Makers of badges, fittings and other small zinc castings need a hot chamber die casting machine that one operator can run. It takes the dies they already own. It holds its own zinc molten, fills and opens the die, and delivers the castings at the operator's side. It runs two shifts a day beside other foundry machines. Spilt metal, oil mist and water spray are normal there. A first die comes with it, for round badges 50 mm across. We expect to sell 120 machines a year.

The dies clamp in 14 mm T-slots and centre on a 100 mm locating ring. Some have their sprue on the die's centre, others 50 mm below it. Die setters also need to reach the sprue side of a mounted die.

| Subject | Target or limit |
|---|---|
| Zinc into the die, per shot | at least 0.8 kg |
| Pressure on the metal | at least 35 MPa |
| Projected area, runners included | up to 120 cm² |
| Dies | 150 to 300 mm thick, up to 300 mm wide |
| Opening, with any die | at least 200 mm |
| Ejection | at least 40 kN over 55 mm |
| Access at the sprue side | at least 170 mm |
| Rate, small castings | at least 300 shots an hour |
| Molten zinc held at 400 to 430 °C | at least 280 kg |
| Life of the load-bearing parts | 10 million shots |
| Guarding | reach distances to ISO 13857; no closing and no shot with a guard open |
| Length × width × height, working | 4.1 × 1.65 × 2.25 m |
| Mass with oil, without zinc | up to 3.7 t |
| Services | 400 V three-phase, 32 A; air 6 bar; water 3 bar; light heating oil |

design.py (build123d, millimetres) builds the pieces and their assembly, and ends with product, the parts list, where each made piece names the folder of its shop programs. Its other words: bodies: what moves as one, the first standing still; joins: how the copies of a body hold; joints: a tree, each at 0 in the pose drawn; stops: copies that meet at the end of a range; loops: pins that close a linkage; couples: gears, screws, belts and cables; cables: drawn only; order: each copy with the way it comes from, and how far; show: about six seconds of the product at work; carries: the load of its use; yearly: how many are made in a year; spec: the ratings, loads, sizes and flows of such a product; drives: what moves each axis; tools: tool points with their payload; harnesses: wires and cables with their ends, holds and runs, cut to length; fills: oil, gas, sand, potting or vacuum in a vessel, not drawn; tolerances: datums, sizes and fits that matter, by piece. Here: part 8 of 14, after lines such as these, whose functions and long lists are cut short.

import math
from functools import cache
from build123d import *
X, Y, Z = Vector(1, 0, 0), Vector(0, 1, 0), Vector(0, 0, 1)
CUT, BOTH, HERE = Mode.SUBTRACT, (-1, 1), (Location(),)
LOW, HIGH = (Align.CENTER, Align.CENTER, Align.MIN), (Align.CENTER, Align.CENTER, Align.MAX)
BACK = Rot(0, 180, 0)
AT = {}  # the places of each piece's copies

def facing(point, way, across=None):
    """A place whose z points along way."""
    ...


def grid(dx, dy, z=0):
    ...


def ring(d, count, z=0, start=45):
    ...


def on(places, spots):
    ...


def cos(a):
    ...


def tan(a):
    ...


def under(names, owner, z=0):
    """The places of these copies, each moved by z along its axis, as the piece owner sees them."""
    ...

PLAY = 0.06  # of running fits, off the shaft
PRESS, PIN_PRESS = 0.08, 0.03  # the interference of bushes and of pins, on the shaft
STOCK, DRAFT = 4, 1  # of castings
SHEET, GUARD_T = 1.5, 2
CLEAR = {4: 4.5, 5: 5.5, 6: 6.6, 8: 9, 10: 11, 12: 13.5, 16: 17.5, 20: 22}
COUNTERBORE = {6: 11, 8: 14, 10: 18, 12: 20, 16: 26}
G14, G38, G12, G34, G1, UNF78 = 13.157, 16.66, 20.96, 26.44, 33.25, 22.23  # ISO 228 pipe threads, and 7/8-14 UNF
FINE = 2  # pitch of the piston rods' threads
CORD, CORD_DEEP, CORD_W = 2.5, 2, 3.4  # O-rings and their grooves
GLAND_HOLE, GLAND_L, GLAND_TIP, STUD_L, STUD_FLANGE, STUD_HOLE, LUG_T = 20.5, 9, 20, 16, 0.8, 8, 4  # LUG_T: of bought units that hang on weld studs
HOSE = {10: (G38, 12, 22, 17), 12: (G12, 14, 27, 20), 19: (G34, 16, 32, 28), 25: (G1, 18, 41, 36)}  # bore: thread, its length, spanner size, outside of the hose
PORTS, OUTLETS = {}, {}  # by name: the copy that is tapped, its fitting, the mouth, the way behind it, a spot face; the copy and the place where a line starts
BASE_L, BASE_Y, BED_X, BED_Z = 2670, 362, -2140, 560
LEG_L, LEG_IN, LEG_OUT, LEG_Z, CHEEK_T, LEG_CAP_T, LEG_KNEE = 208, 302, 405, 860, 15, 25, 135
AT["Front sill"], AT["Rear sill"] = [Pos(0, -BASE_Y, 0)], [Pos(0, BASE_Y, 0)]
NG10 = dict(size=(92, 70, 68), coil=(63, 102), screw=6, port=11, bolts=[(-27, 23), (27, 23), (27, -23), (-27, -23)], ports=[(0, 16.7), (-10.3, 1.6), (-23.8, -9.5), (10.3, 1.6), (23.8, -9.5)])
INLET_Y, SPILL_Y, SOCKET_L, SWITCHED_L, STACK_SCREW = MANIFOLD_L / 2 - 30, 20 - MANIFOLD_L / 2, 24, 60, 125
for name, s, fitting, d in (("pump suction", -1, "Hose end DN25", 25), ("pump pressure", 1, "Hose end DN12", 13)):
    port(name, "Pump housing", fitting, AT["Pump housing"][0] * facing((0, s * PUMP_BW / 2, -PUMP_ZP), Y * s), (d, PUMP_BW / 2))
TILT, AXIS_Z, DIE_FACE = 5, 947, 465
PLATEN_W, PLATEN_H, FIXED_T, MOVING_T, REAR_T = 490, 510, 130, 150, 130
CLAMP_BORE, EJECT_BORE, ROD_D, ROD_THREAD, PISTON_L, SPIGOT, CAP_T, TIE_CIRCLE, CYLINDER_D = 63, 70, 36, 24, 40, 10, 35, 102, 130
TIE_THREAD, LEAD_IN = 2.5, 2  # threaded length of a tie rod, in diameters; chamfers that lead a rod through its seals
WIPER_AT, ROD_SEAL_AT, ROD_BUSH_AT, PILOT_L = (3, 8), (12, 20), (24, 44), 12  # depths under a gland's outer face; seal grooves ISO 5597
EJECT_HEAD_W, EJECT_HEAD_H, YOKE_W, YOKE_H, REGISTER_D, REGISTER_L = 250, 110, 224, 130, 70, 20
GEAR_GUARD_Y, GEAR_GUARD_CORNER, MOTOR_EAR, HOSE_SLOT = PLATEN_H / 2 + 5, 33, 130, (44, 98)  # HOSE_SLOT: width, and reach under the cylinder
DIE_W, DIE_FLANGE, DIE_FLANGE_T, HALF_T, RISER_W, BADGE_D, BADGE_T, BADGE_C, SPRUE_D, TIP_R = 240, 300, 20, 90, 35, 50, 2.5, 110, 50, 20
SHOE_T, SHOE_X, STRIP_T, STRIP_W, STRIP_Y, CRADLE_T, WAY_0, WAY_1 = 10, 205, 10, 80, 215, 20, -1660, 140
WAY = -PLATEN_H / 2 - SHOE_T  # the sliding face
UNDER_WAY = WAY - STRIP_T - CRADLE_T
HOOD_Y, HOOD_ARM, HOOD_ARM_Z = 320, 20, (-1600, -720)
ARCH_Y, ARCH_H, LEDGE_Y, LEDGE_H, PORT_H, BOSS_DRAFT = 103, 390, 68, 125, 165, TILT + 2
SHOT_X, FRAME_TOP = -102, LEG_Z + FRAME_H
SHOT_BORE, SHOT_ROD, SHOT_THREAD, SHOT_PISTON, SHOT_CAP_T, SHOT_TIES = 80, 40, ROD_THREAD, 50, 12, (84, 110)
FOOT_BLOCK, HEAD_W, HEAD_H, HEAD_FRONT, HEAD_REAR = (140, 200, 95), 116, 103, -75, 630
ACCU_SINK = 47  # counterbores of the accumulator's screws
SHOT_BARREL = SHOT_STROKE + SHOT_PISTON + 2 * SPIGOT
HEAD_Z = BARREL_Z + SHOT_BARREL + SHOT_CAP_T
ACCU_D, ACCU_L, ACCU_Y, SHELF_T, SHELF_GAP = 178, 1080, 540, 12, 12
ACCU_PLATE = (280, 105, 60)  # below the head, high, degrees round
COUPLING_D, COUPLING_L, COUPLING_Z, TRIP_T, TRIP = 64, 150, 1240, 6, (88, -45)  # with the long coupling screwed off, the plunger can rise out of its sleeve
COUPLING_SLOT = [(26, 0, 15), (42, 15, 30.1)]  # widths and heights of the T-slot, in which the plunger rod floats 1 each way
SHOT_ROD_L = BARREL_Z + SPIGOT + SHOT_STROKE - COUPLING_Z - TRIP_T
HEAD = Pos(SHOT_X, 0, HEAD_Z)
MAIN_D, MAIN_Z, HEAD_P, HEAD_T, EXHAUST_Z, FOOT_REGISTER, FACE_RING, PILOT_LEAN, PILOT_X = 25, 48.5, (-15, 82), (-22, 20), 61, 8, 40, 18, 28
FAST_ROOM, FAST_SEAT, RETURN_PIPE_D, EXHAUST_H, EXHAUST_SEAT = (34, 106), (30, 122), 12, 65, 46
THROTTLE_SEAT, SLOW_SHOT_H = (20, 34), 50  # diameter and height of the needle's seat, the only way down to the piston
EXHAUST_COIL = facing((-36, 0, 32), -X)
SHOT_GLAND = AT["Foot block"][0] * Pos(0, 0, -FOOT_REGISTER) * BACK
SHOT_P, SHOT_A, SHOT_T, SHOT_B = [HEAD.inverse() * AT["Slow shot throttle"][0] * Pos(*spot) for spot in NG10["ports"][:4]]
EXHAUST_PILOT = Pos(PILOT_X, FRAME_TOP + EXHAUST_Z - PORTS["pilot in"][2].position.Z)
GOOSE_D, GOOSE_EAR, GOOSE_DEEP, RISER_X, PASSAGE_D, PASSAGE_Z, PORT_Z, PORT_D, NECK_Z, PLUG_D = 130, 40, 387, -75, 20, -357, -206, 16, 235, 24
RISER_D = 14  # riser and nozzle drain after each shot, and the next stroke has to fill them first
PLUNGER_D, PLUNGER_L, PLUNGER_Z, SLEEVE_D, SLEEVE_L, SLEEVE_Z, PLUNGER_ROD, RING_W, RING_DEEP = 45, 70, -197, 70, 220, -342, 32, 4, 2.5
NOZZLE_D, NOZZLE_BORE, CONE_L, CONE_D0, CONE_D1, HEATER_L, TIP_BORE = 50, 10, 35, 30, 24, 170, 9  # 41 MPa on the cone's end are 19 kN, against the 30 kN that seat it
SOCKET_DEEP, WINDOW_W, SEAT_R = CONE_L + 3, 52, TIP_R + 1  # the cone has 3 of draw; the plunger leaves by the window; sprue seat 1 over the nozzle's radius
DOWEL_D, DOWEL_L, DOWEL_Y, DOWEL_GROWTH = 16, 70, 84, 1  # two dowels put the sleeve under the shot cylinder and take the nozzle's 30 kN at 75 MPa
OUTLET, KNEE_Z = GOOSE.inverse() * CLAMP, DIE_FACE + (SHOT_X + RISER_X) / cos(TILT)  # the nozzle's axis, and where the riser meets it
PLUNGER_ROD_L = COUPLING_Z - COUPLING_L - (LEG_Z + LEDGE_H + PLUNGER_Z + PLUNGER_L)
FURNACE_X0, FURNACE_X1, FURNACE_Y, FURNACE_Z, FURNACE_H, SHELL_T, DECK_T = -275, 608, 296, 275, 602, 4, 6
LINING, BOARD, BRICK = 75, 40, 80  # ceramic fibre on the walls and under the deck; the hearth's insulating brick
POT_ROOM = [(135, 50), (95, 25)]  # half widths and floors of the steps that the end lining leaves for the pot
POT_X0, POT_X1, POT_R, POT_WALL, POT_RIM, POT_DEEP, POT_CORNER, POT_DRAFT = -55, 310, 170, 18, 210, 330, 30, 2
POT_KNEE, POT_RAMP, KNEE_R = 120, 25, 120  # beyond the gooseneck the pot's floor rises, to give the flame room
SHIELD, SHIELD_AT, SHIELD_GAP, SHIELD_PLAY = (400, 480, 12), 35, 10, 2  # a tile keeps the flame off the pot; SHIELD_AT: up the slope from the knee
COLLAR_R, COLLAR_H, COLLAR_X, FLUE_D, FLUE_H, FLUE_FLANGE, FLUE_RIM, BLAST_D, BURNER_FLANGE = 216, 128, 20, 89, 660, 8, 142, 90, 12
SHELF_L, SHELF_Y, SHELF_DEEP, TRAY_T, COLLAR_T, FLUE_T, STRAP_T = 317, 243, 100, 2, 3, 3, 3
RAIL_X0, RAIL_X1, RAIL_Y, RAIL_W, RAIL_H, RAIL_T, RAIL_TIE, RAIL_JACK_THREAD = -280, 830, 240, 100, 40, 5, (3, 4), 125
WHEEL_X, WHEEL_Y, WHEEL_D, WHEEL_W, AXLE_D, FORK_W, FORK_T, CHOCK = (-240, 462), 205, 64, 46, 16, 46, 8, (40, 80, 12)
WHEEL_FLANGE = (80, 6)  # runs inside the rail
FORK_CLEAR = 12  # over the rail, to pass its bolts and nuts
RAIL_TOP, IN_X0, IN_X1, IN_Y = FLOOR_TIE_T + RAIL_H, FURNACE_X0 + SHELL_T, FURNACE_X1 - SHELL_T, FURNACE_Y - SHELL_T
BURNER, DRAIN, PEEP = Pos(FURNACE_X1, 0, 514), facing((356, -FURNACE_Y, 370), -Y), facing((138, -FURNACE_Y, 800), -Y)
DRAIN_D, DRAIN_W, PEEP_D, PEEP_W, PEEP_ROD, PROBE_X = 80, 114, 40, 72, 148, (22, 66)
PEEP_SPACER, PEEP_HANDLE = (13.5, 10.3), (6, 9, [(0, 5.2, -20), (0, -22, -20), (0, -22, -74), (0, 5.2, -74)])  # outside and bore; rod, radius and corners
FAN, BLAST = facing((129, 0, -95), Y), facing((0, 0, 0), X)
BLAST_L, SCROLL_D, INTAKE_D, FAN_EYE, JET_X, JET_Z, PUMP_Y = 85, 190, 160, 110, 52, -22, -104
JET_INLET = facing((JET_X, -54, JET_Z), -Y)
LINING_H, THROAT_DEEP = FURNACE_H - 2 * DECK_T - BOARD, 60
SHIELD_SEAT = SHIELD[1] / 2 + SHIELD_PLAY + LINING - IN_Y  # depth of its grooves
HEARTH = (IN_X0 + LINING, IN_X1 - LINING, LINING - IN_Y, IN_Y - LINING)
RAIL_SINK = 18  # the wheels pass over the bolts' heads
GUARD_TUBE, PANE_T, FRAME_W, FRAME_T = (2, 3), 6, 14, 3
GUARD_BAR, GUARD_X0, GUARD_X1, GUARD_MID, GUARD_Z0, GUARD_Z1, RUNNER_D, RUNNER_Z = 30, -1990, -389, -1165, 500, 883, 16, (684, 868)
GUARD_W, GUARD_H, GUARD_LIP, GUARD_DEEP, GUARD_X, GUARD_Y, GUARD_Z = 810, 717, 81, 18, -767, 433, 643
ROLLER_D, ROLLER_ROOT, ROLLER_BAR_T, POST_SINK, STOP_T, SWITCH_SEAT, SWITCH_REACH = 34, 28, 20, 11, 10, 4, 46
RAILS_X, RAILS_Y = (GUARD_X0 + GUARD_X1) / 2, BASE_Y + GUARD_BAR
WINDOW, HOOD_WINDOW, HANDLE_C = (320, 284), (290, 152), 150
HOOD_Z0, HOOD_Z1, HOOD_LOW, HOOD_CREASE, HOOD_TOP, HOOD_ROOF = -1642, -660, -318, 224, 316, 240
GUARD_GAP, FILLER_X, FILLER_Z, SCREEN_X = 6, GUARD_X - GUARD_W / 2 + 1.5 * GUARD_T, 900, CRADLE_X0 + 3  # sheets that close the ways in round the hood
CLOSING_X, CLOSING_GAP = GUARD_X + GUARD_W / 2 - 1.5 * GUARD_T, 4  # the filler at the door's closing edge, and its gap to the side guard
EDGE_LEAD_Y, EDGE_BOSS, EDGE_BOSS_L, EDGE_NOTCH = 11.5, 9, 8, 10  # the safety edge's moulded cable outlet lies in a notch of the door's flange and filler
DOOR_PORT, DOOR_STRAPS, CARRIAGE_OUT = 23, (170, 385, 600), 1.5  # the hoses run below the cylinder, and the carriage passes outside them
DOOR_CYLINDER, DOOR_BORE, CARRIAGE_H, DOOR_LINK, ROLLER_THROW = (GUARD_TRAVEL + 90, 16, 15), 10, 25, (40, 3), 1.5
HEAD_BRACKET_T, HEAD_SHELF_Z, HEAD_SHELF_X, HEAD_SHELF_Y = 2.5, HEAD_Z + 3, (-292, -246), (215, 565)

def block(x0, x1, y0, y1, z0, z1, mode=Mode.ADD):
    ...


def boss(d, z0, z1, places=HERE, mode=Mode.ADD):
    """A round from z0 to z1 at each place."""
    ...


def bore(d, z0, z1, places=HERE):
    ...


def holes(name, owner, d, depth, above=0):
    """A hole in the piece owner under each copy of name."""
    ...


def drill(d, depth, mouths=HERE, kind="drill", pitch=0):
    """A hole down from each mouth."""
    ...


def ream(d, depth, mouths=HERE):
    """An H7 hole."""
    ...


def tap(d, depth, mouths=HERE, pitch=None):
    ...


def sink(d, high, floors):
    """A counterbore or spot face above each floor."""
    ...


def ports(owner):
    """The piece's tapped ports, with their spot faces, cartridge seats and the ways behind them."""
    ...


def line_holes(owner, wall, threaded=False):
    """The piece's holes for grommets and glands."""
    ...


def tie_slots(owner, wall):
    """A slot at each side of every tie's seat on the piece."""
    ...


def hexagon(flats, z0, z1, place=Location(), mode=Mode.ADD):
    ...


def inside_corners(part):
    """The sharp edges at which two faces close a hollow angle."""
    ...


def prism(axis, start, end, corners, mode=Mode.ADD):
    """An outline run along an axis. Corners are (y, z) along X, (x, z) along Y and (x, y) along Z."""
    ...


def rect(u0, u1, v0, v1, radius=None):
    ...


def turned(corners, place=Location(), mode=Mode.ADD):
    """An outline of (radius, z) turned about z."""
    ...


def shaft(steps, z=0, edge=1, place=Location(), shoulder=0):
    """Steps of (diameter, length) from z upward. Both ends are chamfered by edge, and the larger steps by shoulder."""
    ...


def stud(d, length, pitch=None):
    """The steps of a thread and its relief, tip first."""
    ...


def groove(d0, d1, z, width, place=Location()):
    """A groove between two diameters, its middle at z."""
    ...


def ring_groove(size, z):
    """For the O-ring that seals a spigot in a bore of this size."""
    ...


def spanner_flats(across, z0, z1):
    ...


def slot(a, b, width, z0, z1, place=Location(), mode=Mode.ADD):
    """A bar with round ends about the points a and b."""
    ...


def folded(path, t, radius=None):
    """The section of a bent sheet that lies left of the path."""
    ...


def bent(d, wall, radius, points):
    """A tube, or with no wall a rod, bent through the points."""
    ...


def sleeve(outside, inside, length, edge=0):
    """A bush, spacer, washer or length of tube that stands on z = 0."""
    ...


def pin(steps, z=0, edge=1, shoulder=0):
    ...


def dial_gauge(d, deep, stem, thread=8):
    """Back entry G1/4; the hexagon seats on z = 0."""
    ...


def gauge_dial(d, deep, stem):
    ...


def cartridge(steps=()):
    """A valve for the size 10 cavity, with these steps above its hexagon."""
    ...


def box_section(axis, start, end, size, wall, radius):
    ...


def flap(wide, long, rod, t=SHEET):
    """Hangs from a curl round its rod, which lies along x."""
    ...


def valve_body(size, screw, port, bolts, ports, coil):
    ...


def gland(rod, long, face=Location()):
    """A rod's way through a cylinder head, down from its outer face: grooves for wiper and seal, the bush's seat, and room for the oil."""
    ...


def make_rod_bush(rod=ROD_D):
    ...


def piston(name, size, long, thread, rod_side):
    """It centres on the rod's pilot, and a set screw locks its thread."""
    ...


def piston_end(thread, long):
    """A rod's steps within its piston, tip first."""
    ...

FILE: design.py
# ---- Shot cylinder


def make_foot_block():
    with BuildPart() as foot:
        Box(*FOOT_BLOCK, align=LOW)
        shaft([(REGISTER_D - PLAY, 2 * FOOT_REGISTER), (SHOT_BORE - PLAY, FOOT_BLOCK[2] + SPIGOT - FOOT_REGISTER)], -FOOT_REGISTER)
        ring_groove(SHOT_BORE, FOOT_BLOCK[2] + SPIGOT / 2)
        gland(SHOT_ROD, FOOT_REGISTER + FOOT_BLOCK[2] + SPIGOT, AT["Foot block"][0].inverse() * SHOT_GLAND)
        drill(CLEAR[16], FOOT_BLOCK[2], grid(*SHOT_TIES, FOOT_BLOCK[2]))
        drill(MAIN_D, (FOOT_BLOCK[1] - SHOT_ROD) / 2, under("Exhaust valve", "Foot block"))  # oil ways
        _, y, z = (AT["Foot block"][0].inverse() * PORTS["pilot in"][2]).position
        drill(5, FOOT_BLOCK[1] / 2 - y, [facing((PILOT_X, FOOT_BLOCK[1] / 2, z), Y)])
        tap(8, 18, under("Exhaust valve screw", "Foot block", -EXHAUST_SEAT))
        tap(6, 16, under("Switch bracket screw", "Foot block", -4))
        ports("Foot block")
    return foot.part


def make_shot_rod_bush():
    return make_rod_bush(SHOT_ROD)


def face_groove(face=Location()):
    groove(FACE_RING + 2 * CORD - 2 * CORD_W, FACE_RING + 2 * CORD, -CORD_DEEP / 2, CORD_DEEP, face)


def make_shot_barrel():
    return sleeve(SHOT_BORE + 22, SHOT_BORE, SHOT_BARREL, 1)


def make_shot_cylinder_cap():
    with BuildPart() as cap:
        prism(Z, -SHOT_CAP_T, 0, rect(-HEAD_W / 2, HEAD_W / 2, -95, 95, 8))
        shaft([(SHOT_BORE - PLAY, SPIGOT + 2)], -SHOT_CAP_T - SPIGOT)
        ring_groove(SHOT_BORE, -SHOT_CAP_T - SPIGOT / 2)
        face_groove()
        drill(MAIN_D, SHOT_CAP_T + SPIGOT)
        drill(CLEAR[16], SHOT_CAP_T, grid(*SHOT_TIES))
    return cap.part


def make_head_block():
    name = "Head block"
    with BuildPart() as head:
        block(-HEAD_W / 2, HEAD_W / 2, HEAD_FRONT, HEAD_REAR, 0, HEAD_H)
        drill(CLEAR[16], HEAD_H, under("Shot tie nut", name) + under("Accumulator screw", name, ACCU_SINK))
        sink(COUNTERBORE[16], ACCU_SINK, under("Accumulator screw", name))
        tap(8, 24, under("Gauge valve screw", name, -40))
        tap(6, 11, under("Sensor box screw-3..4", name, -LUG_T - HEAD_BRACKET_T))
        tap(16, 28, [Pos(20, (HEAD_FRONT + HEAD_REAR) / 2, HEAD_H)])  # lifting eye
        tap(NG10["screw"], 12, on(under("Slow shot throttle", name), [Pos(*b) for b in NG10["bolts"]]))  # subplate ISO 4401-05 (NG10)
        for mouth, d, x in ((SHOT_P, 11, HEAD_P[0]), (SHOT_A, 11, 8), (SHOT_T, 11, -31), (SHOT_B, 8, -34)):
            drill(d, HEAD_W / 2 + x, [mouth])
        drill(NG10["port"], 8, [SHOT_B], "sink")
        ports(name)  # oil ways
        drill(*FAST_ROOM, under("Fast shot valve", name), "sink")
        ream(*FAST_SEAT, under("Fast shot valve", name))
        ream(*THROTTLE_SEAT, [BACK])
        tap(G14, 20, under("System gauge-3", name))
        drill(5, HEAD_W / 2 + HEAD_P[0], under("System gauge-3", name))
        drill(MAIN_D, HEAD_REAR - HEAD_FRONT - FAST_SEAT[1], under("Gauge valve", name))
        drill(MAIN_D, HEAD_P[1] + 4, on(under("Accumulator", name), [BACK]))
        drill(5, 66, [HEAD.inverse() * AT["Pilot pipe"][0] * Pos(-7, 0) * Rot(0, PILOT_LEAN, 0) * facing((7, 0, 0), X)])
    return head.part


def make_shot_piston():
    return piston("Shot piston", SHOT_BORE, SHOT_PISTON, SHOT_THREAD, BACK * Pos(0, 0, SHOT_PISTON))


def make_shot_piston_rod():
    with BuildPart() as rod:
        shaft([*stud(SHOT_THREAD, 40, FINE), (SHOT_ROD - PLAY, SHOT_ROD_L), *piston_end(SHOT_THREAD, SHOT_PISTON)[::-1]], -40, 2, shoulder=LEAD_IN)
        ring_groove(SHOT_THREAD + 2, SHOT_ROD_L + PILOT_L / 2)
        spanner_flats(36, 0, 16)
    return rod.part


def make_shot_tie_rod():
    return pin([(16, HEAD_Z + HEAD_H - FRAME_TOP + 54)], -32, 1.5)


def make_plunger_coupling():
    with BuildPart() as coupling:
        shaft([(COUPLING_D, COUPLING_L)], -COUPLING_L)
        tap(SHOT_THREAD, 42, pitch=FINE)
        tap(8, (COUPLING_D - SHOT_THREAD) / 2 + 2, under("Coupling lock screw", "Plunger coupling", (COUPLING_D - SHOT_THREAD) / 2 - 12))
        drill(12, COUPLING_D, [facing((0, COUPLING_D / 2, -COUPLING_L / 2), Y)])  # for a tommy bar
        for wide, z0, z1 in COUPLING_SLOT:
            slot((0, 0), (COUPLING_D, 0), wide, z0 - COUPLING_L, z1 - COUPLING_L, mode=CUT)
    return coupling.part


def make_trip_arm():
    with BuildPart() as arm:
        slot((0, 0), TRIP, 24, 0, TRIP_T)
        boss(60, 0, TRIP_T)
        bore(SHOT_THREAD + 0.5, 0, TRIP_T)
        tap(10, TRIP_T, [Pos(*TRIP, TRIP_T)])
    return arm.part


def make_trip_rod():
    return pin([(10, 245)], -45)


def make_shot_throttle():  # its needle stands 3.25 off the seat, which gives the plunger 1 m/s
    tip = THROTTLE_SEAT[1] - HEAD_H - 8
    with BuildPart() as valve:
        turned([(0, tip), (7, tip), (11, tip + 15), (11, -26), (0, -26)])
        shaft([(30, 26), (40, 30), (16, 10), (36, 22)], -26, 2)
        hexagon(46, 0, 16)
    return valve.part


def make_fast_shot_valve():
    with BuildPart() as valve:
        shaft([(FAST_SEAT[0], 14), (22, FAST_SEAT[1] - 35), (36, 20), (38, 12), (46, 40), (20, 6)], 1 - FAST_SEAT[1])
        hexagon(41, 0, 10)
        block(-46, 0, -14, 14, 18, 46)  # plug
    return valve.part


def make_dump_valve():
    with BuildPart() as valve:
        cartridge([(36, 42), (16, 8)])
        block(0, 44, -14, 14, 15, 43)  # plug
    return valve.part


def make_bleed_valve():  # lets the accumulator down by hand
    with BuildPart() as valve:
        cartridge([(16, 8), (8, 10), (32, 14)])
    return valve.part


def make_check_valve():
    with BuildPart() as valve:
        cartridge()
    return valve.part


def make_pressure_transmitter():
    with BuildPart() as transmitter:
        shaft([(G14, 10), (21, 50), (12, 12)], -10, 0.5)
        hexagon(24, 0, 10)
    return transmitter.part


def make_exhaust_valve():
    with BuildPart() as valve:
        prism(Z, 0, EXHAUST_H, rect(-36, 36, -35, 35, 4))
        shaft([(22, 6), (36, 42), (16, SWITCHED_L - 48)], 0, 1, EXHAUST_COIL)
        bore(MAIN_D, 0, 35)
        bore(4, 0, 30, [EXHAUST_PILOT])
        face_groove(BACK)
        holes("Exhaust valve screw", "Exhaust valve", CLEAR[8], EXHAUST_SEAT)
        holes("Exhaust valve screw", "Exhaust valve", COUNTERBORE[8], 0, EXHAUST_H - EXHAUST_SEAT)
        ports("Exhaust valve")
    return valve.part


def make_gauge_valve():
    with BuildPart() as valve:
        prism(Z, 0, 40, rect(-40, 40, -40, 40, 5))
        bore(G14, 28, 40)
        bore(3, 0, 28)
        face_groove(BACK)
        holes("Gauge valve screw", "Gauge valve", CLEAR[8], 40)
    return valve.part


def make_shot_gauge():
    return dial_gauge(96, 45, 18)


def make_shot_gauge_dial():
    return gauge_dial(96, 45, 18)


def make_shot_valve_body():
    return valve_body(**NG10)


def make_accumulator():
    with BuildPart() as vessel:
        shaft([(24, 35), (ACCU_D, ACCU_L)], -ACCU_L - 35, 2)  # gas valve below
        bore(MAIN_D, -40, 0)
        face_groove()
        holes("Accumulator screw", "Accumulator", 16, 86)
        with BuildSketch(Plane.XZ.rotated((0, 0, -ACCU_PLATE[2] / 2))):  # rating plate
            with Locations((ACCU_D / 2, -ACCU_PLATE[0])):
                Rectangle(2, ACCU_PLATE[1])
        revolve(axis=Axis.Z, revolution_arc=ACCU_PLATE[2])
    return vessel.part


def make_accumulator_shelf():
    with BuildPart() as shelf:
        prism(Z, 0, SHELF_T, [(-85, 0), (85, 0), (85, 215, 40), (-85, 215, 40)])
        slot((0, ACCU_Y - LEG_OUT), (0, ACCU_Y), 40, 0, SHELF_T, mode=CUT)
        tap(16, SHELF_T, under("Shelf jack nut", "Accumulator shelf"))
    return shelf.part


def make_switch_bracket():
    with BuildPart() as bracket:
        prism(Z, 0, 4, rect(-18, 18, 6, 160, 3))
        slot((0, 18), (0, 100), CLEAR[6], 0, 4, mode=CUT)
        tap(4, 4, under("Shot switch screw", "Switch bracket", -8))
    return bracket.part


def make_shot_switch():
    with BuildPart() as switch:
        prism(Z, 0, 26, rect(-26, 26, -18, 18, 3))
        boss(14, 0, 16, [facing((-26, 0, 13), -X)])
        holes("Shot switch screw", "Shot switch", CLEAR[4], 8)
        holes("Shot switch screw", "Shot switch", 8.5, 0, 18)
    return switch.part


# ---- Gooseneck, plunger and nozzle


def gooseneck_casting():
    y, lean = ARCH_Y - 3, (ARCH_Y - 3) * tan(DRAFT)
    with BuildPart() as casting:
        boss(GOOSE_D, -GOOSE_DEEP - 2 * STOCK, 0)
        slot((0, 0), (RISER_X + 12, 0), 80, -GOOSE_DEEP - 2 * STOCK, GOOSE_EAR + 2 * STOCK)
        fillet(casting.edges().filter_by(Axis.Z).filter_by(lambda edge: abs(abs(edge.center().Y) - 40) < 0.1 and edge.center().X > RISER_X + 15 and edge.length > 100), 20)
        with BuildPart():  # ears
            prism(Z, -2 * STOCK, GOOSE_EAR + 2 * STOCK, [(88, 0), (88 - lean, y, 10), (lean - 88, y, 10), (-88, 0), (lean - 88, -y, 10), (88 - lean, -y, 10)])
            prism(X, -90, 90, [(-y, lean - STOCK), (0, -STOCK), (y, lean - STOCK), (y, -2 * STOCK), (-y, -2 * STOCK)], CUT)
        boss(76, NECK_Z - STOCK + 1, KNEE_Z + 12, [OUTLET])
        turned([(0, NECK_Z - STOCK), (38, NECK_Z - STOCK + 1), (0, NECK_Z - STOCK + 1)], OUTLET)
        turned([(0, 0), (22, 0), (22, GOOSE_D / 2 + 2 + STOCK), (0, GOOSE_D / 2 + 3 + STOCK)], facing((0, 0, PASSAGE_Z), X))
        top, sole = GOOSE_EAR + STOCK + 1, -GOOSE_DEEP - STOCK - 1
        prism(X, -300, 300, [(0, sole), (y, sole + lean), (y, top - lean), (0, top), (-y, top - lean), (-y, sole + lean)], Mode.INTERSECT)
        fillet(inside_corners(casting.part), 4)
    return casting.part


def dowel_notch():
    """The second dowel stands in a notch, so that the hot gooseneck can grow across the frame."""
    return rect(-DOWEL_D / 2, DOWEL_D / 2, DOWEL_Y - DOWEL_D / 2 - DOWEL_GROWTH, ARCH_Y + DOWEL_D, 7)


def make_gooseneck_dowel():  # a lever under its head draws it
    return pin([(DOWEL_D - PLAY / 2, DOWEL_L), (20, 6), (26, 6)], -DOWEL_L, 1.5)

def make_gooseneck():
    top, (below, beside) = [Pos(0, 0, GOOSE_EAR)], under("Passage plug", "Gooseneck")
    with BuildPart() as casting:
        add(gooseneck_casting())
        block(-300, 300, -ARCH_Y, ARCH_Y, -GOOSE_DEEP, GOOSE_EAR, Mode.INTERSECT)
        for s in BOTH:
            block(-90, 90, s * (LEDGE_Y - 1), s * ARCH_Y, -2 * STOCK, 0, CUT)  # the ears rest on the frame's ledges
        sink(78, STOCK + 1, [OUTLET * Pos(0, 0, NECK_Z) * BACK])
        sink(46, STOCK + 1, [beside])
        drill(SLEEVE_D + 6, GOOSE_EAR - SLEEVE_Z - SLEEVE_L, top, "sink")
        ream(SLEEVE_D, GOOSE_EAR - SLEEVE_Z, top)
        drill(PLUNGER_D, GOOSE_EAR - PASSAGE_Z + PASSAGE_D / 2 + 2, top, "sink")
        drill(PASSAGE_D, beside.position.X - RISER_X, [beside])
        drill(RISER_D, GOOSE_DEEP + (OUTLET * Pos(0, 0, KNEE_Z)).position.Z + 12, [below])
        drill(NOZZLE_BORE + 2, KNEE_Z - NECK_Z, [OUTLET * Pos(0, 0, NECK_Z) * BACK])
        floor = CONE_D0 - (CONE_D0 - CONE_D1) * SOCKET_DEEP / CONE_L
        turned([(0, NECK_Z), (CONE_D0 / 2, NECK_Z), (floor / 2, NECK_Z + SOCKET_DEEP), (0, NECK_Z + SOCKET_DEEP)], OUTLET, CUT)
        block(0, GOOSE_D, -WINDOW_W / 2, WINDOW_W / 2, SLEEVE_Z + SLEEVE_L, GOOSE_EAR, CUT)
        drill(PORT_D + 4, GOOSE_D, [facing((0, GOOSE_D / 2, PORT_Z), Y)])  # fill ports
        tap(PLUG_D, 24, [below, beside], FINE)
        drill(CLEAR[16], GOOSE_EAR, under("Gooseneck screw", "Gooseneck"))
        ream(12.5, 152, under("Gooseneck heater", "Gooseneck"))
        tap(16, 17, under("Gooseneck heater", "Gooseneck"), 1.5)
        tap(10, 12, under("Gooseneck probe", "Gooseneck"), 1)
        drill(6, 34, under("Gooseneck probe", "Gooseneck"))
        tap(12, 26, on([Pos(-30, 0)], grid(0, 150, GOOSE_EAR)))  # lifting eyes
        ream(DOWEL_D, GOOSE_EAR, under("Gooseneck dowel-1", "Gooseneck"))
        prism(Z, 0, GOOSE_EAR, dowel_notch(), CUT)
    return casting.part


def make_shot_sleeve():
    with BuildPart() as liner:
        add(sleeve(SLEEVE_D + PRESS, PLUNGER_D, SLEEVE_L, 1.5))
        drill(PORT_D, SLEEVE_D + 1, [facing((0, (SLEEVE_D + 1) / 2, PORT_Z - SLEEVE_Z), Y)])
    return liner.part


def make_passage_plug():
    with BuildPart() as plug:
        shaft([*stud(PLUG_D, 17, FINE), (38, 12)], -17, 1.5)
        spanner_flats(32, 3, 12)
    return plug.part


def make_plunger():
    with BuildPart() as head:
        shaft([(PLUNGER_D - 0.1, PLUNGER_L)])
        tap(ROD_THREAD, 36, under("Plunger rod", "Plunger"), FINE)
        for place in under("Plunger ring", "Plunger"):
            turned(rect(PLUNGER_D / 2 - RING_DEEP, PLUNGER_D, 0, RING_W + 0.15), place, CUT)
    return head.part


def make_plunger_ring():  # sprung over the plunger
    with BuildPart() as split_ring:
        add(sleeve(PLUNGER_D, PLUNGER_D - 2 * RING_DEEP + 1, RING_W))
        block(0, PLUNGER_D, -0.2, 0.2, 0, RING_W, CUT)
    return split_ring.part


def make_plunger_rod():
    with BuildPart() as rod:
        shaft([*stud(ROD_THREAD, 28, FINE), (PLUNGER_ROD, PLUNGER_ROD_L - 5), (24, 20), (40, 15)], -28, 1.5)
        spanner_flats(27, PLUNGER_ROD_L - 40, PLUNGER_ROD_L - 24)
    return rod.part


def make_nozzle():
    r = NOZZLE_D / 2
    with BuildPart() as nozzle:
        turned([(0, TIP_R), (TIP_R, TIP_R), (r, TIP_R + 20), (r, NECK_Z - 6), (CONE_D0 / 2, NECK_Z - 6), (CONE_D0 / 2, NECK_Z), (CONE_D1 / 2, NECK_Z + CONE_L), (0, NECK_Z + CONE_L)])
        with Locations((0, 0, TIP_R)):
            Sphere(TIP_R)
        drill(NOZZLE_BORE, NECK_Z + CONE_L - 24, [Pos(0, 0, NECK_Z + CONE_L)])
        turned([(0, 24 - 0.3 * NOZZLE_BORE), (NOZZLE_BORE / 2, 24), (0, 24)], mode=CUT)
        drill(TIP_BORE, 26, [BACK])
    return nozzle.part


def make_nozzle_heater():
    with BuildPart() as heater:
        add(sleeve(NOZZLE_D + 14, NOZZLE_D, HEATER_L))
        block(-12, 12, NOZZLE_D / 2 + 3, NOZZLE_D / 2 + 25, HEATER_L - 55, HEATER_L - 25)  # terminals
        block(-9, 9, -NOZZLE_D / 2 - 19, -NOZZLE_D / 2 - 3, 0, HEATER_L)
        block(-1, 1, -NOZZLE_D, 0, 0, HEATER_L, CUT)
        holes("Heater clamp screw", "Nozzle heater", CLEAR[5], 9)
        holes("Heater clamp screw", "Nozzle heater", 5, 18)
    return heater.part


def make_gooseneck_heater():
    with BuildPart() as heater:
        shaft([(12.5, 138), (16, 12), (9, 14)], -150, 0.5)
        hexagon(19, 0, 6)
    return heater.part


def make_gooseneck_probe():
    with BuildPart() as probe:
        shaft([(5.9, 24), (10, 8), (8, 24)], -32, 0.5)
        hexagon(14, 0, 6)
    return probe.part


# ---- Furnace stand


def make_furnace_rail():
    with BuildPart() as channel:
        block(RAIL_X0, RAIL_X1, -RAIL_W / 2, RAIL_W / 2, -RAIL_H, 0)
        block(RAIL_X0, RAIL_X1, RAIL_T - RAIL_W / 2, RAIL_W / 2 - RAIL_T, -RAIL_H, -RAIL_T, CUT)
        drill(COUNTERBORE[12], RAIL_T, under("Rail bolt-1", "Furnace rail", RAIL_SINK))
        drill(CLEAR[12], RAIL_T, under("Rail jack nut-1", "Furnace rail"))
        tap(8, RAIL_T, under("Chock bolt-1..2", "Furnace rail", -CHOCK[2]))
    return channel.part


def make_rail_spacer():
    with BuildPart() as spacer:
        boss(30, 0, RAIL_H - RAIL_T)
        sink(COUNTERBORE[12], RAIL_SINK - RAIL_T, under("Rail bolt-1", "Rail spacer"))
        drill(CLEAR[12], RAIL_H - RAIL_T, [BACK])
    return spacer.part


def make_rail_end():
    with BuildPart() as bar:
        Box(RAIL_H, 2 * RAIL_Y + RAIL_W, RAIL_H)
    return bar.part


def make_rail_tie():
    with BuildPart() as tube:
        box_section(Y, RAIL_W / 2 - RAIL_Y, RAIL_Y - RAIL_W / 2, RAIL_H, *RAIL_TIE)
    return tube.part


def make_rail_jack():
    with BuildPart() as jack:
        turned([(0, 0), (5, 0), (6, 1), (6, 132), (15, 134), (20, 146), (24, 146), (28, 160), (30, 160), (30, 174, 2), (0, 174)])
    return jack.part


def make_furnace_wheel():
    with BuildPart() as wheel:
        shaft([WHEEL_FLANGE, (WHEEL_D, WHEEL_W - WHEEL_FLANGE[1])], -WHEEL_W / 2, 1, shoulder=1)
        bore(AXLE_D + 0.2, -WHEEL_W, WHEEL_W)
    return wheel.part


def make_wheel_axle():
    return pin([(AXLE_D + PIN_PRESS, WHEEL_W + 2 * FORK_T + 7)], -WHEEL_W / 2 - FORK_T - 3.5)


def make_wheel_fork():
    nose = FORK_CLEAR - (WHEEL_D - FORK_W) / 2
    with BuildPart() as fork:
        block(nose, FURNACE_Z - RAIL_TOP - WHEEL_D / 2, -FORK_W / 2, FORK_W / 2, -FORK_T / 2, FORK_T / 2)
        boss(FORK_W, -FORK_T / 2, FORK_T / 2, [Pos(nose, 0)])
        ream(AXLE_D, FORK_T, [Pos(0, 0, FORK_T / 2)])
    return fork.part


def make_wheel_chock():  # keeps the pot from rolling against the gooseneck
    with BuildPart() as chock:
        Box(*CHOCK, align=LOW)
        drill(CLEAR[8], CHOCK[2], under("Chock bolt-1..2", "Wheel chock"))
    return chock.part


# ---- Furnace


def oval(radius, z0, z1, mode=Mode.ADD):
    slot((POT_X0, 0), (POT_X1, 0), 2 * radius, z0, z1, mode=mode)


def make_furnace_floor():
    with BuildPart() as plate:
        block(IN_X0, IN_X1, -IN_Y, IN_Y, 0, DECK_T)
    return plate.part


def make_furnace_deck():
    with BuildPart() as plate:
        block(IN_X0, IN_X1, -IN_Y, IN_Y, -DECK_T, 0)
        oval(POT_R + POT_WALL + 6, -DECK_T, 0, CUT)
        holes("Flue flange", "Furnace deck", FLUE_D - 2 * FLUE_T, DECK_T)
        holes("Flue bolt", "Furnace deck", CLEAR[10], FLUE_FLANGE + DECK_T)
    return plate.part


def make_furnace_rear():
    with BuildPart() as wall:
        block(FURNACE_X0, FURNACE_X1, 0, SHELL_T, 0, FURNACE_H)
    return wall.part

def front_openings(owner, behind, thick):
    for place, d in ((DRAIN, DRAIN_D), (PEEP, PEEP_D)):
        drill(d, thick, [AT[owner][0].inverse() * place * Pos(0, 0, -behind)])


def burner_opening(owner, behind, thick):
    drill(BLAST_D + 2, thick, [AT[owner][0].inverse() * BURNER * facing((-behind, 0, 0), X)])


def flue_throat():
    """The outline and floor of the pocket in the rear lining under the flue."""
    x, y, _ = under("Flue flange", "Rear lining")[0].position
    return rect(x - FLUE_D / 2, x + FLUE_D / 2, LINING_H - THROAT_DEEP, FURNACE_H, 12), y + FLUE_D / 2 - FLUE_T


def make_furnace_front():
    with BuildPart() as wall:
        add(make_furnace_rear())
        front_openings("Furnace front", 0, SHELL_T)
        tap(6, SHELL_T, under("Drain bolt", "Furnace front", -DECK_T))
    return wall.part


def make_nozzle_end_wall():
    with BuildPart() as wall:
        block(0, SHELL_T, -IN_Y, IN_Y, 0, FURNACE_H)
    return wall.part


def make_burner_end_wall():
    with BuildPart() as wall:
        add(make_nozzle_end_wall())
        burner_opening("Burner end wall", 0, SHELL_T)
        holes("Burner bolt", "Burner end wall", CLEAR[10], BURNER_FLANGE + SHELL_T)
    return wall.part


def make_floor_lining():
    with BuildPart() as slab:
        block(*HEARTH, 0, BRICK)
        drill(DRAIN_D, IN_Y - LINING, under("Drain flange", "Floor lining", -SHELL_T - LINING))  # a gutter, should the pot crack
    return slab.part


def shield_groove():
    """The corners (x, z) of the groove in which each side lining carries the flame shield."""
    seat, wide = under("Flame shield", "Front lining")[0], SHIELD[2] + SHIELD_PLAY
    points = [(seat * Pos(x, 0, z)).position for x, z in rect(-wide / 2, SHIELD[0] + wide / 2, 0, wide)]
    return [(point.X, point.Z, 6) for point in points]


def make_flame_shield():  # it leads the flame to the far end; the gas comes back along the pot's sides to the flue
    with BuildPart() as tile:
        block(0, SHIELD[0], -SHIELD[1] / 2, SHIELD[1] / 2, 0, SHIELD[2])
    return tile.part


def make_roof_lining():
    with BuildPart() as slab:
        block(IN_X0, IN_X1, -IN_Y, IN_Y, 0, BOARD)
        oval(POT_R + POT_WALL + 3, 0, BOARD, CUT)
        holes("Flue flange", "Roof lining", FLUE_RIM - 6, DECK_T + BOARD)
    return slab.part


def make_front_lining():
    with BuildPart() as slab:
        block(IN_X0, IN_X1, 0, LINING, 0, LINING_H)
        front_openings("Front lining", SHELL_T, LINING)
        drill(12, 6, under("Drain bolt", "Front lining", -DECK_T - SHELL_T), "sink")
        prism(Y, LINING - SHIELD_SEAT, LINING, shield_groove(), CUT)
    return slab.part


def make_rear_lining():
    with BuildPart() as slab:
        block(IN_X0, IN_X1, 0, LINING, 0, LINING_H)
        corners, floor = flue_throat()
        prism(Y, 0, floor, corners, CUT)
        prism(Y, 0, SHIELD_SEAT, shield_groove(), CUT)
    return slab.part


def pot_room(half):
    return rect(-half, half, FURNACE_H - POT_DEEP - 15, FURNACE_H, 12)


def make_nozzle_end_lining():
    with BuildPart() as slab:
        block(0, LINING, *HEARTH[2:], 0, LINING_H)
        for half, floor in POT_ROOM:
            prism(X, floor, LINING, pot_room(half), CUT)
    return slab.part


def make_burner_end_lining():
    with BuildPart() as slab:
        block(0, LINING, *HEARTH[2:], 0, LINING_H)
        burner_opening("Burner end lining", SHELL_T, LINING)
        drill(24, 12, under("Burner bolt", "Burner end lining", -BURNER_FLANGE - SHELL_T), "sink")
    return slab.part


def basin(radius, top, bottom, corner, knee=None):
    """An oval that narrows from top to bottom, where it is rounded. From a knee of (x, radius) its floor rises toward the burner."""
    with BuildPart() as form:
        for z in (top, bottom):
            with BuildSketch(Plane.XY.offset(z)):
                SlotCenterPoint(((POT_X0 + POT_X1) / 2, 0), (POT_X1, 0), 2 * (radius - abs(top - z) * tan(POT_DRAFT)))
        loft(ruled=True)
        if knee:
            x, end = knee[0], POT_X1 + POT_RIM
            prism(Y, -POT_RIM, POT_RIM, [(-end, bottom), (x, bottom, knee[1]), (end, bottom + (end - x) * tan(POT_RAMP)), (end, top), (-end, top)], Mode.INTERSECT)
        floor = [face for face in form.faces() if all(abs(vertex.Z - top) > 1 for vertex in face.vertices())]
        fillet([edge for edge in form.edges() if sum(edge in face.edges() for face in floor) == 1], corner)
    return form.part


def pot_hollow():
    return basin(POT_R, POT_WALL, POT_WALL - POT_DEEP, POT_CORNER, (POT_KNEE - POT_WALL * tan(POT_RAMP / 2), KNEE_R - POT_WALL))


def pot_casting():
    outside, inside, rim = basin(POT_R + POT_WALL, 0, -POT_DEEP, POT_CORNER + POT_WALL, (POT_KNEE, KNEE_R)), pot_hollow(), basin(POT_RIM, POT_WALL, 0, 3)
    with BuildPart() as casting:
        add([outside, rim])
        fillet([edge for edge in casting.edges().filter_by_position(Axis.Z, -0.1, 0.1) if edge.distance_to(outside) < 0.1], 5)
        add(inside, mode=CUT)
    return casting.part


def make_pot():  # holds 320 kg of zinc
    with BuildPart() as pot:
        add(pot_casting())
        tap(10, 16, on([Pos((POT_X0 + POT_X1) / 2, 0)], grid(0, 2 * POT_R + 22, POT_WALL)))  # lifting eyes
    return pot.part


def make_furnace_collar():
    with BuildPart() as collar:
        oval(COLLAR_R, 0, COLLAR_H)
        oval(COLLAR_R - COLLAR_T, 0, COLLAR_H, CUT)
        block(POT_X0 - COLLAR_R, COLLAR_X, -COLLAR_R, COLLAR_R, 0, COLLAR_H, CUT)
    return collar.part


def make_furnace_shelf():
    with BuildPart() as shelf:
        prism(X, 0, SHELF_L - 2 * TRAY_T, folded([(SHELF_Y, -SHELF_DEEP), (SHELF_Y, 0), (-SHELF_Y, 0), (-SHELF_Y, -SHELF_DEEP)], TRAY_T))
        prism(Y, -SHELF_Y, SHELF_Y, [(0, -SHELF_DEEP), (SHELF_L, -SHELF_DEEP), (SHELF_L, -24)], CUT)
        prism(Y, 2 * TRAY_T - SHELF_Y, SHELF_Y - 2 * TRAY_T, folded([(SHELF_L, -25), (SHELF_L, 0), (0, 0)], TRAY_T))
    return shelf.part


def make_flue_flange():
    with BuildPart() as flange:
        add(sleeve(FLUE_RIM, FLUE_D - 2 * FLUE_T, FLUE_FLANGE))
        holes("Flue bolt", "Flue flange", CLEAR[10], FLUE_FLANGE)
    return flange.part


def make_flue():
    return sleeve(FLUE_D, FLUE_D - 2 * FLUE_T, FLUE_H)


def make_burner_body():
    with BuildPart() as body:
        prism(X, 0, BURNER_FLANGE, rect(-98, 98, -75, 75, 55))
        shaft([(BLAST_D, BLAST_L), (100, 70)], -BLAST_L, 1, BLAST)
        prism(Y, -10, 70, [(60, -60), (230, -60), (230, -10, 15), (195, 25, 15), (60, 25)])
        shaft([(SCROLL_D, 90)], -20, 4, FAN)
        boss(22, -18, 0, [JET_INLET])
        boss(56, 70, 100, [FAN])  # fuel inlet
        with Locations(FAN * Pos(-55, 0, 70)):
            Box(26, 50, 22, align=LOW)  # plug
        ports("Burner body")
        prism(Y, -70, 70, [(85, -200, 4), (110, -192), (145, -205, 60), (180, -192), (205, -205, 4), (205, -170), (85, -170)])  # foot
        bore(FAN_EYE, -20, 0, [FAN])  # the air's way through the scroll to the blast tube
        bore(SCROLL_D - 12, -4, 62, [FAN])
        block(30, 190, -4, 36, -36, 19, CUT)
        bore(BLAST_D - 6, -BLAST_L, 40, [BLAST])
        boss(124, 52, 62, [FAN])  # fan wheel
        with Locations(FAN * Pos(0, 0, 26)), PolarLocations(55, 16):
            Box(13, 1.5, 52, rotation=(0, 0, 30))
        shaft([(10, 8), (16, 14), (12, 106)], -68, 1, BLAST)  # jet on its lance
        boss(BLAST_D - 4, -76, -74, [BLAST])  # swirl plate
        bore(22, -76, -74, [BLAST])
        with Locations(BLAST * Pos(0, 0, -75)), PolarLocations(27, 6):
            Box(22, 5, 2, mode=CUT)
        for s in BOTH:  # electrodes
            shaft([(3, 18), (9, 96)], -71, 0.5, Pos(0, s * 8, 26) * BLAST)
        holes("Burner bolt", "Burner body", CLEAR[10], BURNER_FLANGE)
    return body.part


def make_burner_fan():
    body, sight = make_burner_body(), facing((84, -80, -45), -Y)
    with BuildPart() as fan:
        shaft([(INTAKE_D, 72)], -92, 6, FAN)  # air intake
        prism(Y, -82, -20, rect(125, 209, -168, -68, 8))
        prism(Y, -95, -10, rect(68, 150, -30, 42, 6))  # flame monitor
        prism(Y, -30, 60, rect(125, 212, 20, 62, 14))  # ignition transformer
        shaft([(44, 30)], 0, 2, sight)
        bore(26, 26, 30, [sight])
        for place in on([FAN], ring(INTAKE_D - 40, 5, -95, 54)):  # screw heads
            shaft([(9, 4)], 0, 1, place)
        bore(FAN_EYE, -76, -20, [FAN])
        with Locations(FAN * Pos(-INTAKE_D / 2 + 12, 0, -50)), GridLocations(0, 12, 1, 5):
            Box(44, 6, 44, mode=CUT)  # inlet slots
        add(body, mode=CUT)
    return fan.part


def make_burner_pump():
    others, inlet = [make_burner_body(), make_burner_fan()], facing((150, PUMP_Y, -48), X)
    with BuildPart() as pump:
        shaft([(20, 45), (32, 30), (22, 16)], 0, 2, inlet)
        for z in (22, 76):
            hexagon(24, z, z + 9, inlet)
        bent(11, 0, 22, [(160, PUMP_Y, -48), (160, PUMP_Y, 50), (105, PUMP_Y, 50), (85, PUMP_Y, 76), (JET_X, PUMP_Y, 50), (JET_X, PUMP_Y, JET_Z), JET_INLET.position])  # jet line
        hexagon(17, 0, 12, JET_INLET)
        hexagon(17, -34, -22, Pos(160, PUMP_Y))
        shaft([(22, 30), (14, 12)], 40, 2, Pos(135, -92))  # fuel valve
        prism(Y, -82, -22, rect(209, 270, -146, -75, 4))  # control box, its reset button and its lead
        shaft([(14, 6)], -2, 1, facing((270, -48, -102), X))
        bent(6, 0, 12, [(218, PUMP_Y, -48), (218, PUMP_Y, -100), (218, -78, -100)])
        add(others, mode=CUT)
    return pump.part


def make_drain_flange():
    with BuildPart() as flange:
        prism(Z, 0, DECK_T, rect(-DRAIN_W / 2, DRAIN_W / 2, -DRAIN_W / 2, DRAIN_W / 2, 4))
        bore(DRAIN_D, 0, DECK_T)
        holes("Drain bolt", "Drain flange", CLEAR[6], DECK_T)
    return flange.part


def make_drain_lid():
    with BuildPart() as lid:
        boss(DRAIN_W, 0, 15)
        block(-DRAIN_W, DRAIN_W, 46, DRAIN_W, 0, 15, CUT)
    return lid.part


def make_sight_flap():
    return flap(PEEP_W, 88, 10)


def make_sight_flap_handle():
    with BuildPart() as handle:
        bent(PEEP_HANDLE[0], 0, *PEEP_HANDLE[1:])
    return handle.part


def make_sight_flap_rod():
    return pin([(10, PEEP_ROD + 6)], -PEEP_ROD / 2 - 3, 0.5)


def make_sight_flap_spacer():
    return sleeve(*PEEP_SPACER, (PEEP_ROD - PEEP_W) / 2 - STRAP_T - 0.2)


def make_sight_flap_bracket():
    with BuildPart() as bracket:
        prism(Y, -10, 7, folded([(PEEP_ROD / 2, -10), (PEEP_ROD / 2, 19), (-PEEP_ROD / 2, 19), (-PEEP_ROD / 2, -10)], STRAP_T))
        Cylinder(5, PEEP_ROD, rotation=(0, 90, 0), mode=CUT)
    return bracket.part


def make_probe_bracket():
    with BuildPart() as bracket:
        prism(Y, -15, 15, folded([(80, 0), (0, 0), (0, -32)], STRAP_T))
        tap(12, STRAP_T, [Pos(x, 0) for x in PROBE_X], 1)
        holes("Probe bracket screw", "Probe bracket", CLEAR[4], STRAP_T)
    return bracket.part


def make_pot_probe():  # one for the melt's controller and one for the limit cut-out
    return pin([(10, 260), (12, 10), (18, 24), (36, 40)], -270, 3)


# ---- Guard rails


def guard_upright(name, screws, stops, turns):
    """Square bar, counterbored for the screws into the beam and tapped for the door's stop."""
    Box(GUARD_BAR, GUARD_BAR, GUARD_Z1 - GUARD_Z0, align=LOW)
    sink(COUNTERBORE[8], POST_SINK, on(turns, under(screws, name)))
    drill(CLEAR[8], GUARD_BAR, under(screws, name, POST_SINK))
    tap(5, 14, under(stops, name, -STOP_T))


def make_guard_post():
    with BuildPart() as post:
        guard_upright("Guard post", "Guard post screw-1, Guard post screw-3", "Door stop screw-1..2", HERE)
        tap(4, 14, under("Rail panel screw-1..2", "Guard post", -SHEET))
    return post.part


def make_closing_post():  # counterbored from both faces, so that it serves either side
    name = "Closing post"
    with BuildPart() as post:
        guard_upright(name, "Guard post screw-5, Guard post screw-7", "Door stop screw-5..6", ring(0, 2, start=0))
        tap(6, GUARD_BAR, under("Side guard screw-1, Side guard screw-3", name, -GUARD_T))
        tap(4, 13, under("Door switch screw-1..2", name, -SWITCH_SEAT))
    return post.part


def make_guard_stile():
    with BuildPart() as stile:
        Box(GUARD_BAR, GUARD_BAR, RUNNER_Z[1] - RUNNER_Z[0] - GUARD_BAR, align=LOW)
        tap(4, 14, under("Rail panel screw-3..4", "Guard stile", -SHEET))
    return stile.part


def make_guard_rail():
    half = (GUARD_X1 - GUARD_X0 - GUARD_BAR) / 2
    with BuildPart() as rail:
        box_section(X, -half, half, GUARD_BAR, *GUARD_TUBE)
    return rail.part


def make_door_runner():
    with BuildPart() as runner:
        Cylinder(RUNNER_D / 2, GUARD_X1 - GUARD_X0, rotation=(0, 90, 0))
    return runner.part


def make_door_stop():
    with BuildPart() as stop:
        block(-GUARD_BAR / 2, GUARD_BAR / 2, -GUARD_BAR - RUNNER_D, 0, 0, STOP_T)
        drill(CLEAR[5], STOP_T, under("Door stop screw-1..2", "Door stop"))
    return stop.part


def make_rail_panel():
    with BuildPart() as panel:
        Box(GUARD_MID - GUARD_X0 + 16, RUNNER_Z[1] - RUNNER_Z[0] - RUNNER_D - 2, SHEET, align=LOW)
        for screw in ("Rail panel screw", "Door cylinder screw"):
            holes(screw, "Rail panel", CLEAR[4], SHEET)
        line_holes("Rail panel", SHEET)
        tie_slots("Rail panel", SHEET)
    return panel.part


def make_door_cylinder():
    long, wide, high = DOOR_CYLINDER
    with BuildPart() as cylinder:
        prism(X, 0, long, [(-wide / 2, 0), (wide / 2, 0), (wide / 2, high, 6), (-wide / 2, high, 6)])
        for end, s in ((0, 1), (long, -1)):
            block(end, end + s * 15, -wide / 2, wide / 2, 0, high)
            block(end + s * 4, end + s * 12, -DOOR_PORT - 4, 0, 0, 8)  # elbow with a speed control
            boss(7.5, 8, 20, [facing((end, -DOOR_PORT, 4), X * s)])
        for x in DOOR_STRAPS:  # straps
            prism(X, x, x + 5, [(-wide / 2 - 0.3, 0), (wide / 2 + 0.6, 0), (wide / 2 + 0.6, high + 0.6, 6.5), (-wide / 2 - 0.3, high + 0.6, 6.3)])
        bore(DOOR_BORE, 15, long - 15, [facing((0, 0, high / 2), X)])
        block(24, long - 24, -wide, 0, high / 2 - 1.5, high / 2 + 1.5, CUT)
        boss(12, -7, -SHEET, under("Door cylinder screw", "Door cylinder"))  # side lugs
        holes("Door cylinder screw", "Door cylinder", 4, 7)
    return cylinder.part


def make_door_carriage():
    with BuildPart() as carriage:
        boss(DOOR_BORE - 0.1, -30, 30, [facing((0, 0, 0), X)])
        block(-20, 20, -12, 0, -1.4, 1.4)
        block(-20, 20, -12, -9, 0, CARRIAGE_OUT)
        block(-20, 20, -CARRIAGE_H, -9, CARRIAGE_OUT, CARRIAGE_OUT + 8)
        holes("Door link screw", "Door carriage", 4, 12.5)
    return carriage.part


def make_door_link():
    (long, thick), door = DOOR_LINK, GUARD_Y - GUARD_T + AT["Door link"][0].position.Y
    with BuildPart() as link:
        prism(Z, 0, thick, [(-long / 2, 0, 3), (long / 2, 0, 3), (long / 2, door), (-long / 2, door)])
        drill(CLEAR[4], thick, under("Door link screw", "Door link"))
    return link.part


def make_door_valve():
    with BuildPart() as valve:
        block(-48, 48, -12, 12, 0, LUG_T)
        prism(Z, 0, 26, rect(-28, 28, -20, 20, 3))
        block(-28, 28, 20, 52, 2, 24)  # coils
        for s in BOTH:  # push-in ports
            boss(13, 0, 10, [facing((s * 12, -20, 18), -Y)])
            boss(11, 26, 34, [Pos(s * 12, s * 8)])
        holes("Weld stud", "Door valve", STUD_HOLE, 0, LUG_T)
    return valve.part


def make_door_switch():
    with BuildPart() as switch:
        prism(Z, 0, 25, rect(-8, 30, -40, 40, 3))
        prism(Z, 0, SWITCH_REACH, rect(12, 30, -40, 40, 3))  # it reads the actuator from the side, which leaves the way free for the door's chain
        holes("Door switch screw", "Door switch", CLEAR[4], SWITCH_SEAT)
        holes("Door switch screw", "Door switch", 8.5, 0, 25 - SWITCH_SEAT)
    return switch.part


def make_door_actuator():  # its coded side stops 4 from the switch
    with BuildPart() as actuator:
        prism(Z, 0, 10, rect(-10, 8, -30, 30, 3))
        holes("Actuator screw", "Door actuator", CLEAR[4], 4)
        holes("Actuator screw", "Door actuator", 8.5, 0, 6)
    return actuator.part


# ---- Guard doors and hood


def edge_notch(y0, y1):
    z = AT["Safety edge"][0].position.Z - GUARD_Z
    return rect(y0 - EDGE_NOTCH / 2, y1 + EDGE_NOTCH / 2, z - EDGE_NOTCH / 2, z + EDGE_NOTCH / 2, 3)


def guard_door(name, closing):
    flat = GUARD_W / 2 - 2 * GUARD_T
    with BuildPart() as door:
        prism(X, -flat, flat, folded([(GUARD_LIP, GUARD_H + GUARD_LIP), (0, GUARD_H), (0, 0)], GUARD_T))
        fillet(door.edges().filter_by(Axis.Y).group_by(Axis.Z)[0], 12)
        prism(Z, 15, GUARD_H - 5, folded([(-GUARD_W / 2, GUARD_DEEP), (-GUARD_W / 2, 0), (GUARD_W / 2, 0), (GUARD_W / 2, GUARD_DEEP)], GUARD_T))
        with Locations((0, 0, AT["Door window frame"][0].position.Z - GUARD_Z)):
            Box(WINDOW[0], GUARD_DEEP, WINDOW[1], mode=CUT)
        holes("Door pane screw", name, CLEAR[4], 10)
        holes("Handle screw", name, CLEAR[6], GUARD_T)
        holes("Edge bolt", name, CLEAR[10], 10)
        prism(X, *sorted((closing * flat, closing * GUARD_W / 2)), edge_notch(EDGE_LEAD_Y, GUARD_DEEP), CUT)
    return door.part


def make_front_door():
    return guard_door("Front door", 1)


def make_rear_door():
    return guard_door("Rear door", -1)


def make_roller_bar():
    with BuildPart() as bar:
        block(-15, 15, 0, ROLLER_BAR_T, 4, 270)
        tap(8, ROLLER_BAR_T, under("Door roller-1, Door roller-5", "Roller bar"))
        for k in (2, 3):  # on both edges, so that it serves either door
            tap(4, 11, on([AT["Roller bar"][k].inverse() * AT["Door actuator"][k - 2]], grid(0, 44)))
    return bar.part


def make_door_roller():
    middle = GUARD_Y - GUARD_T - ROLLER_BAR_T - RAILS_Y - RUNNER_D / 2
    with BuildPart() as roller:
        shaft([(8, 14), (14, middle)], -14, 0.3)
        shaft([(ROLLER_D, 14)], middle - 7, 0.3, Pos(ROLLER_THROW, 0))
        hexagon(17, 0, middle - 7, Pos(ROLLER_THROW, 0))
        with Locations((ROLLER_THROW, 0, middle)):
            Torus((ROLLER_ROOT + RUNNER_D) / 2, RUNNER_D / 2 + 0.05, mode=CUT)
    return roller.part


def make_door_filler():  # one at each edge closes the slot behind the shut door, to the hood's wing and to the side guard
    near, far, top = 2 * GUARD_T, GUARD_Y - BASE_Y - CLOSING_GAP, GUARD_H - 2 * GUARD_T
    with BuildPart() as filler:
        prism(X, -GUARD_T / 2, GUARD_T / 2, [(near, FILLER_Z - GUARD_Z), (far, FILLER_Z - GUARD_Z, 4), (far, top + far, 2), (near, top + near)])
        prism(X, -GUARD_T / 2, GUARD_T / 2, edge_notch(near, EDGE_LEAD_Y), CUT)
    return filler.part


def make_hood_wing():
    out, (low, crease, top) = HOOD_Y + GUARD_GAP - CLOSING_GAP - BASE_Y, [y / cos(TILT) for y in (HOOD_LOW, HOOD_CREASE, HOOD_TOP)]
    with BuildPart() as wing:
        prism(X, -GUARD_T / 2, GUARD_T / 2, [(out, low, 4), (0, low), (0, crease), (HOOD_Y - HOOD_ROOF, top), (out, top, 4)])
    return wing.part


def make_tail_guard():  # two halves ride on the gear guard and close the hood's rear end
    x, y, corner = PLATEN_W / 2 + GUARD_T, GEAR_GUARD_Y + GUARD_T, GEAR_GUARD_CORNER + 1
    side, roof, sole, strip = HOOD_Y - GUARD_T - GUARD_GAP, HOOD_TOP - GUARD_T - GUARD_GAP, WAY + GUARD_GAP, STRIP_Y + STRIP_W / 2 + GUARD_GAP
    inner = [(1, y), (x - corner, y), (x, y - corner), (x, corner - y), (x - corner + y + sole, sole)]
    outer = [(strip, sole), (strip, UNDER_WAY + GUARD_GAP, 4), (side, UNDER_WAY + GUARD_GAP, 4), (side, HOOD_CREASE - 3), (HOOD_ROOF - 4, roof), (1, roof)]
    with BuildPart() as guard:
        prism(Z, -GUARD_T / 2, GUARD_T / 2, inner + outer)
        slot((PLATEN_W / 2 + 16, -130), (HOOD_Y, -130), HOSE[10][3] + 2, -GUARD_T, GUARD_T, mode=CUT)  # for the ejector's hoses
        line_holes("Tail guard", GUARD_T)
    return guard.part
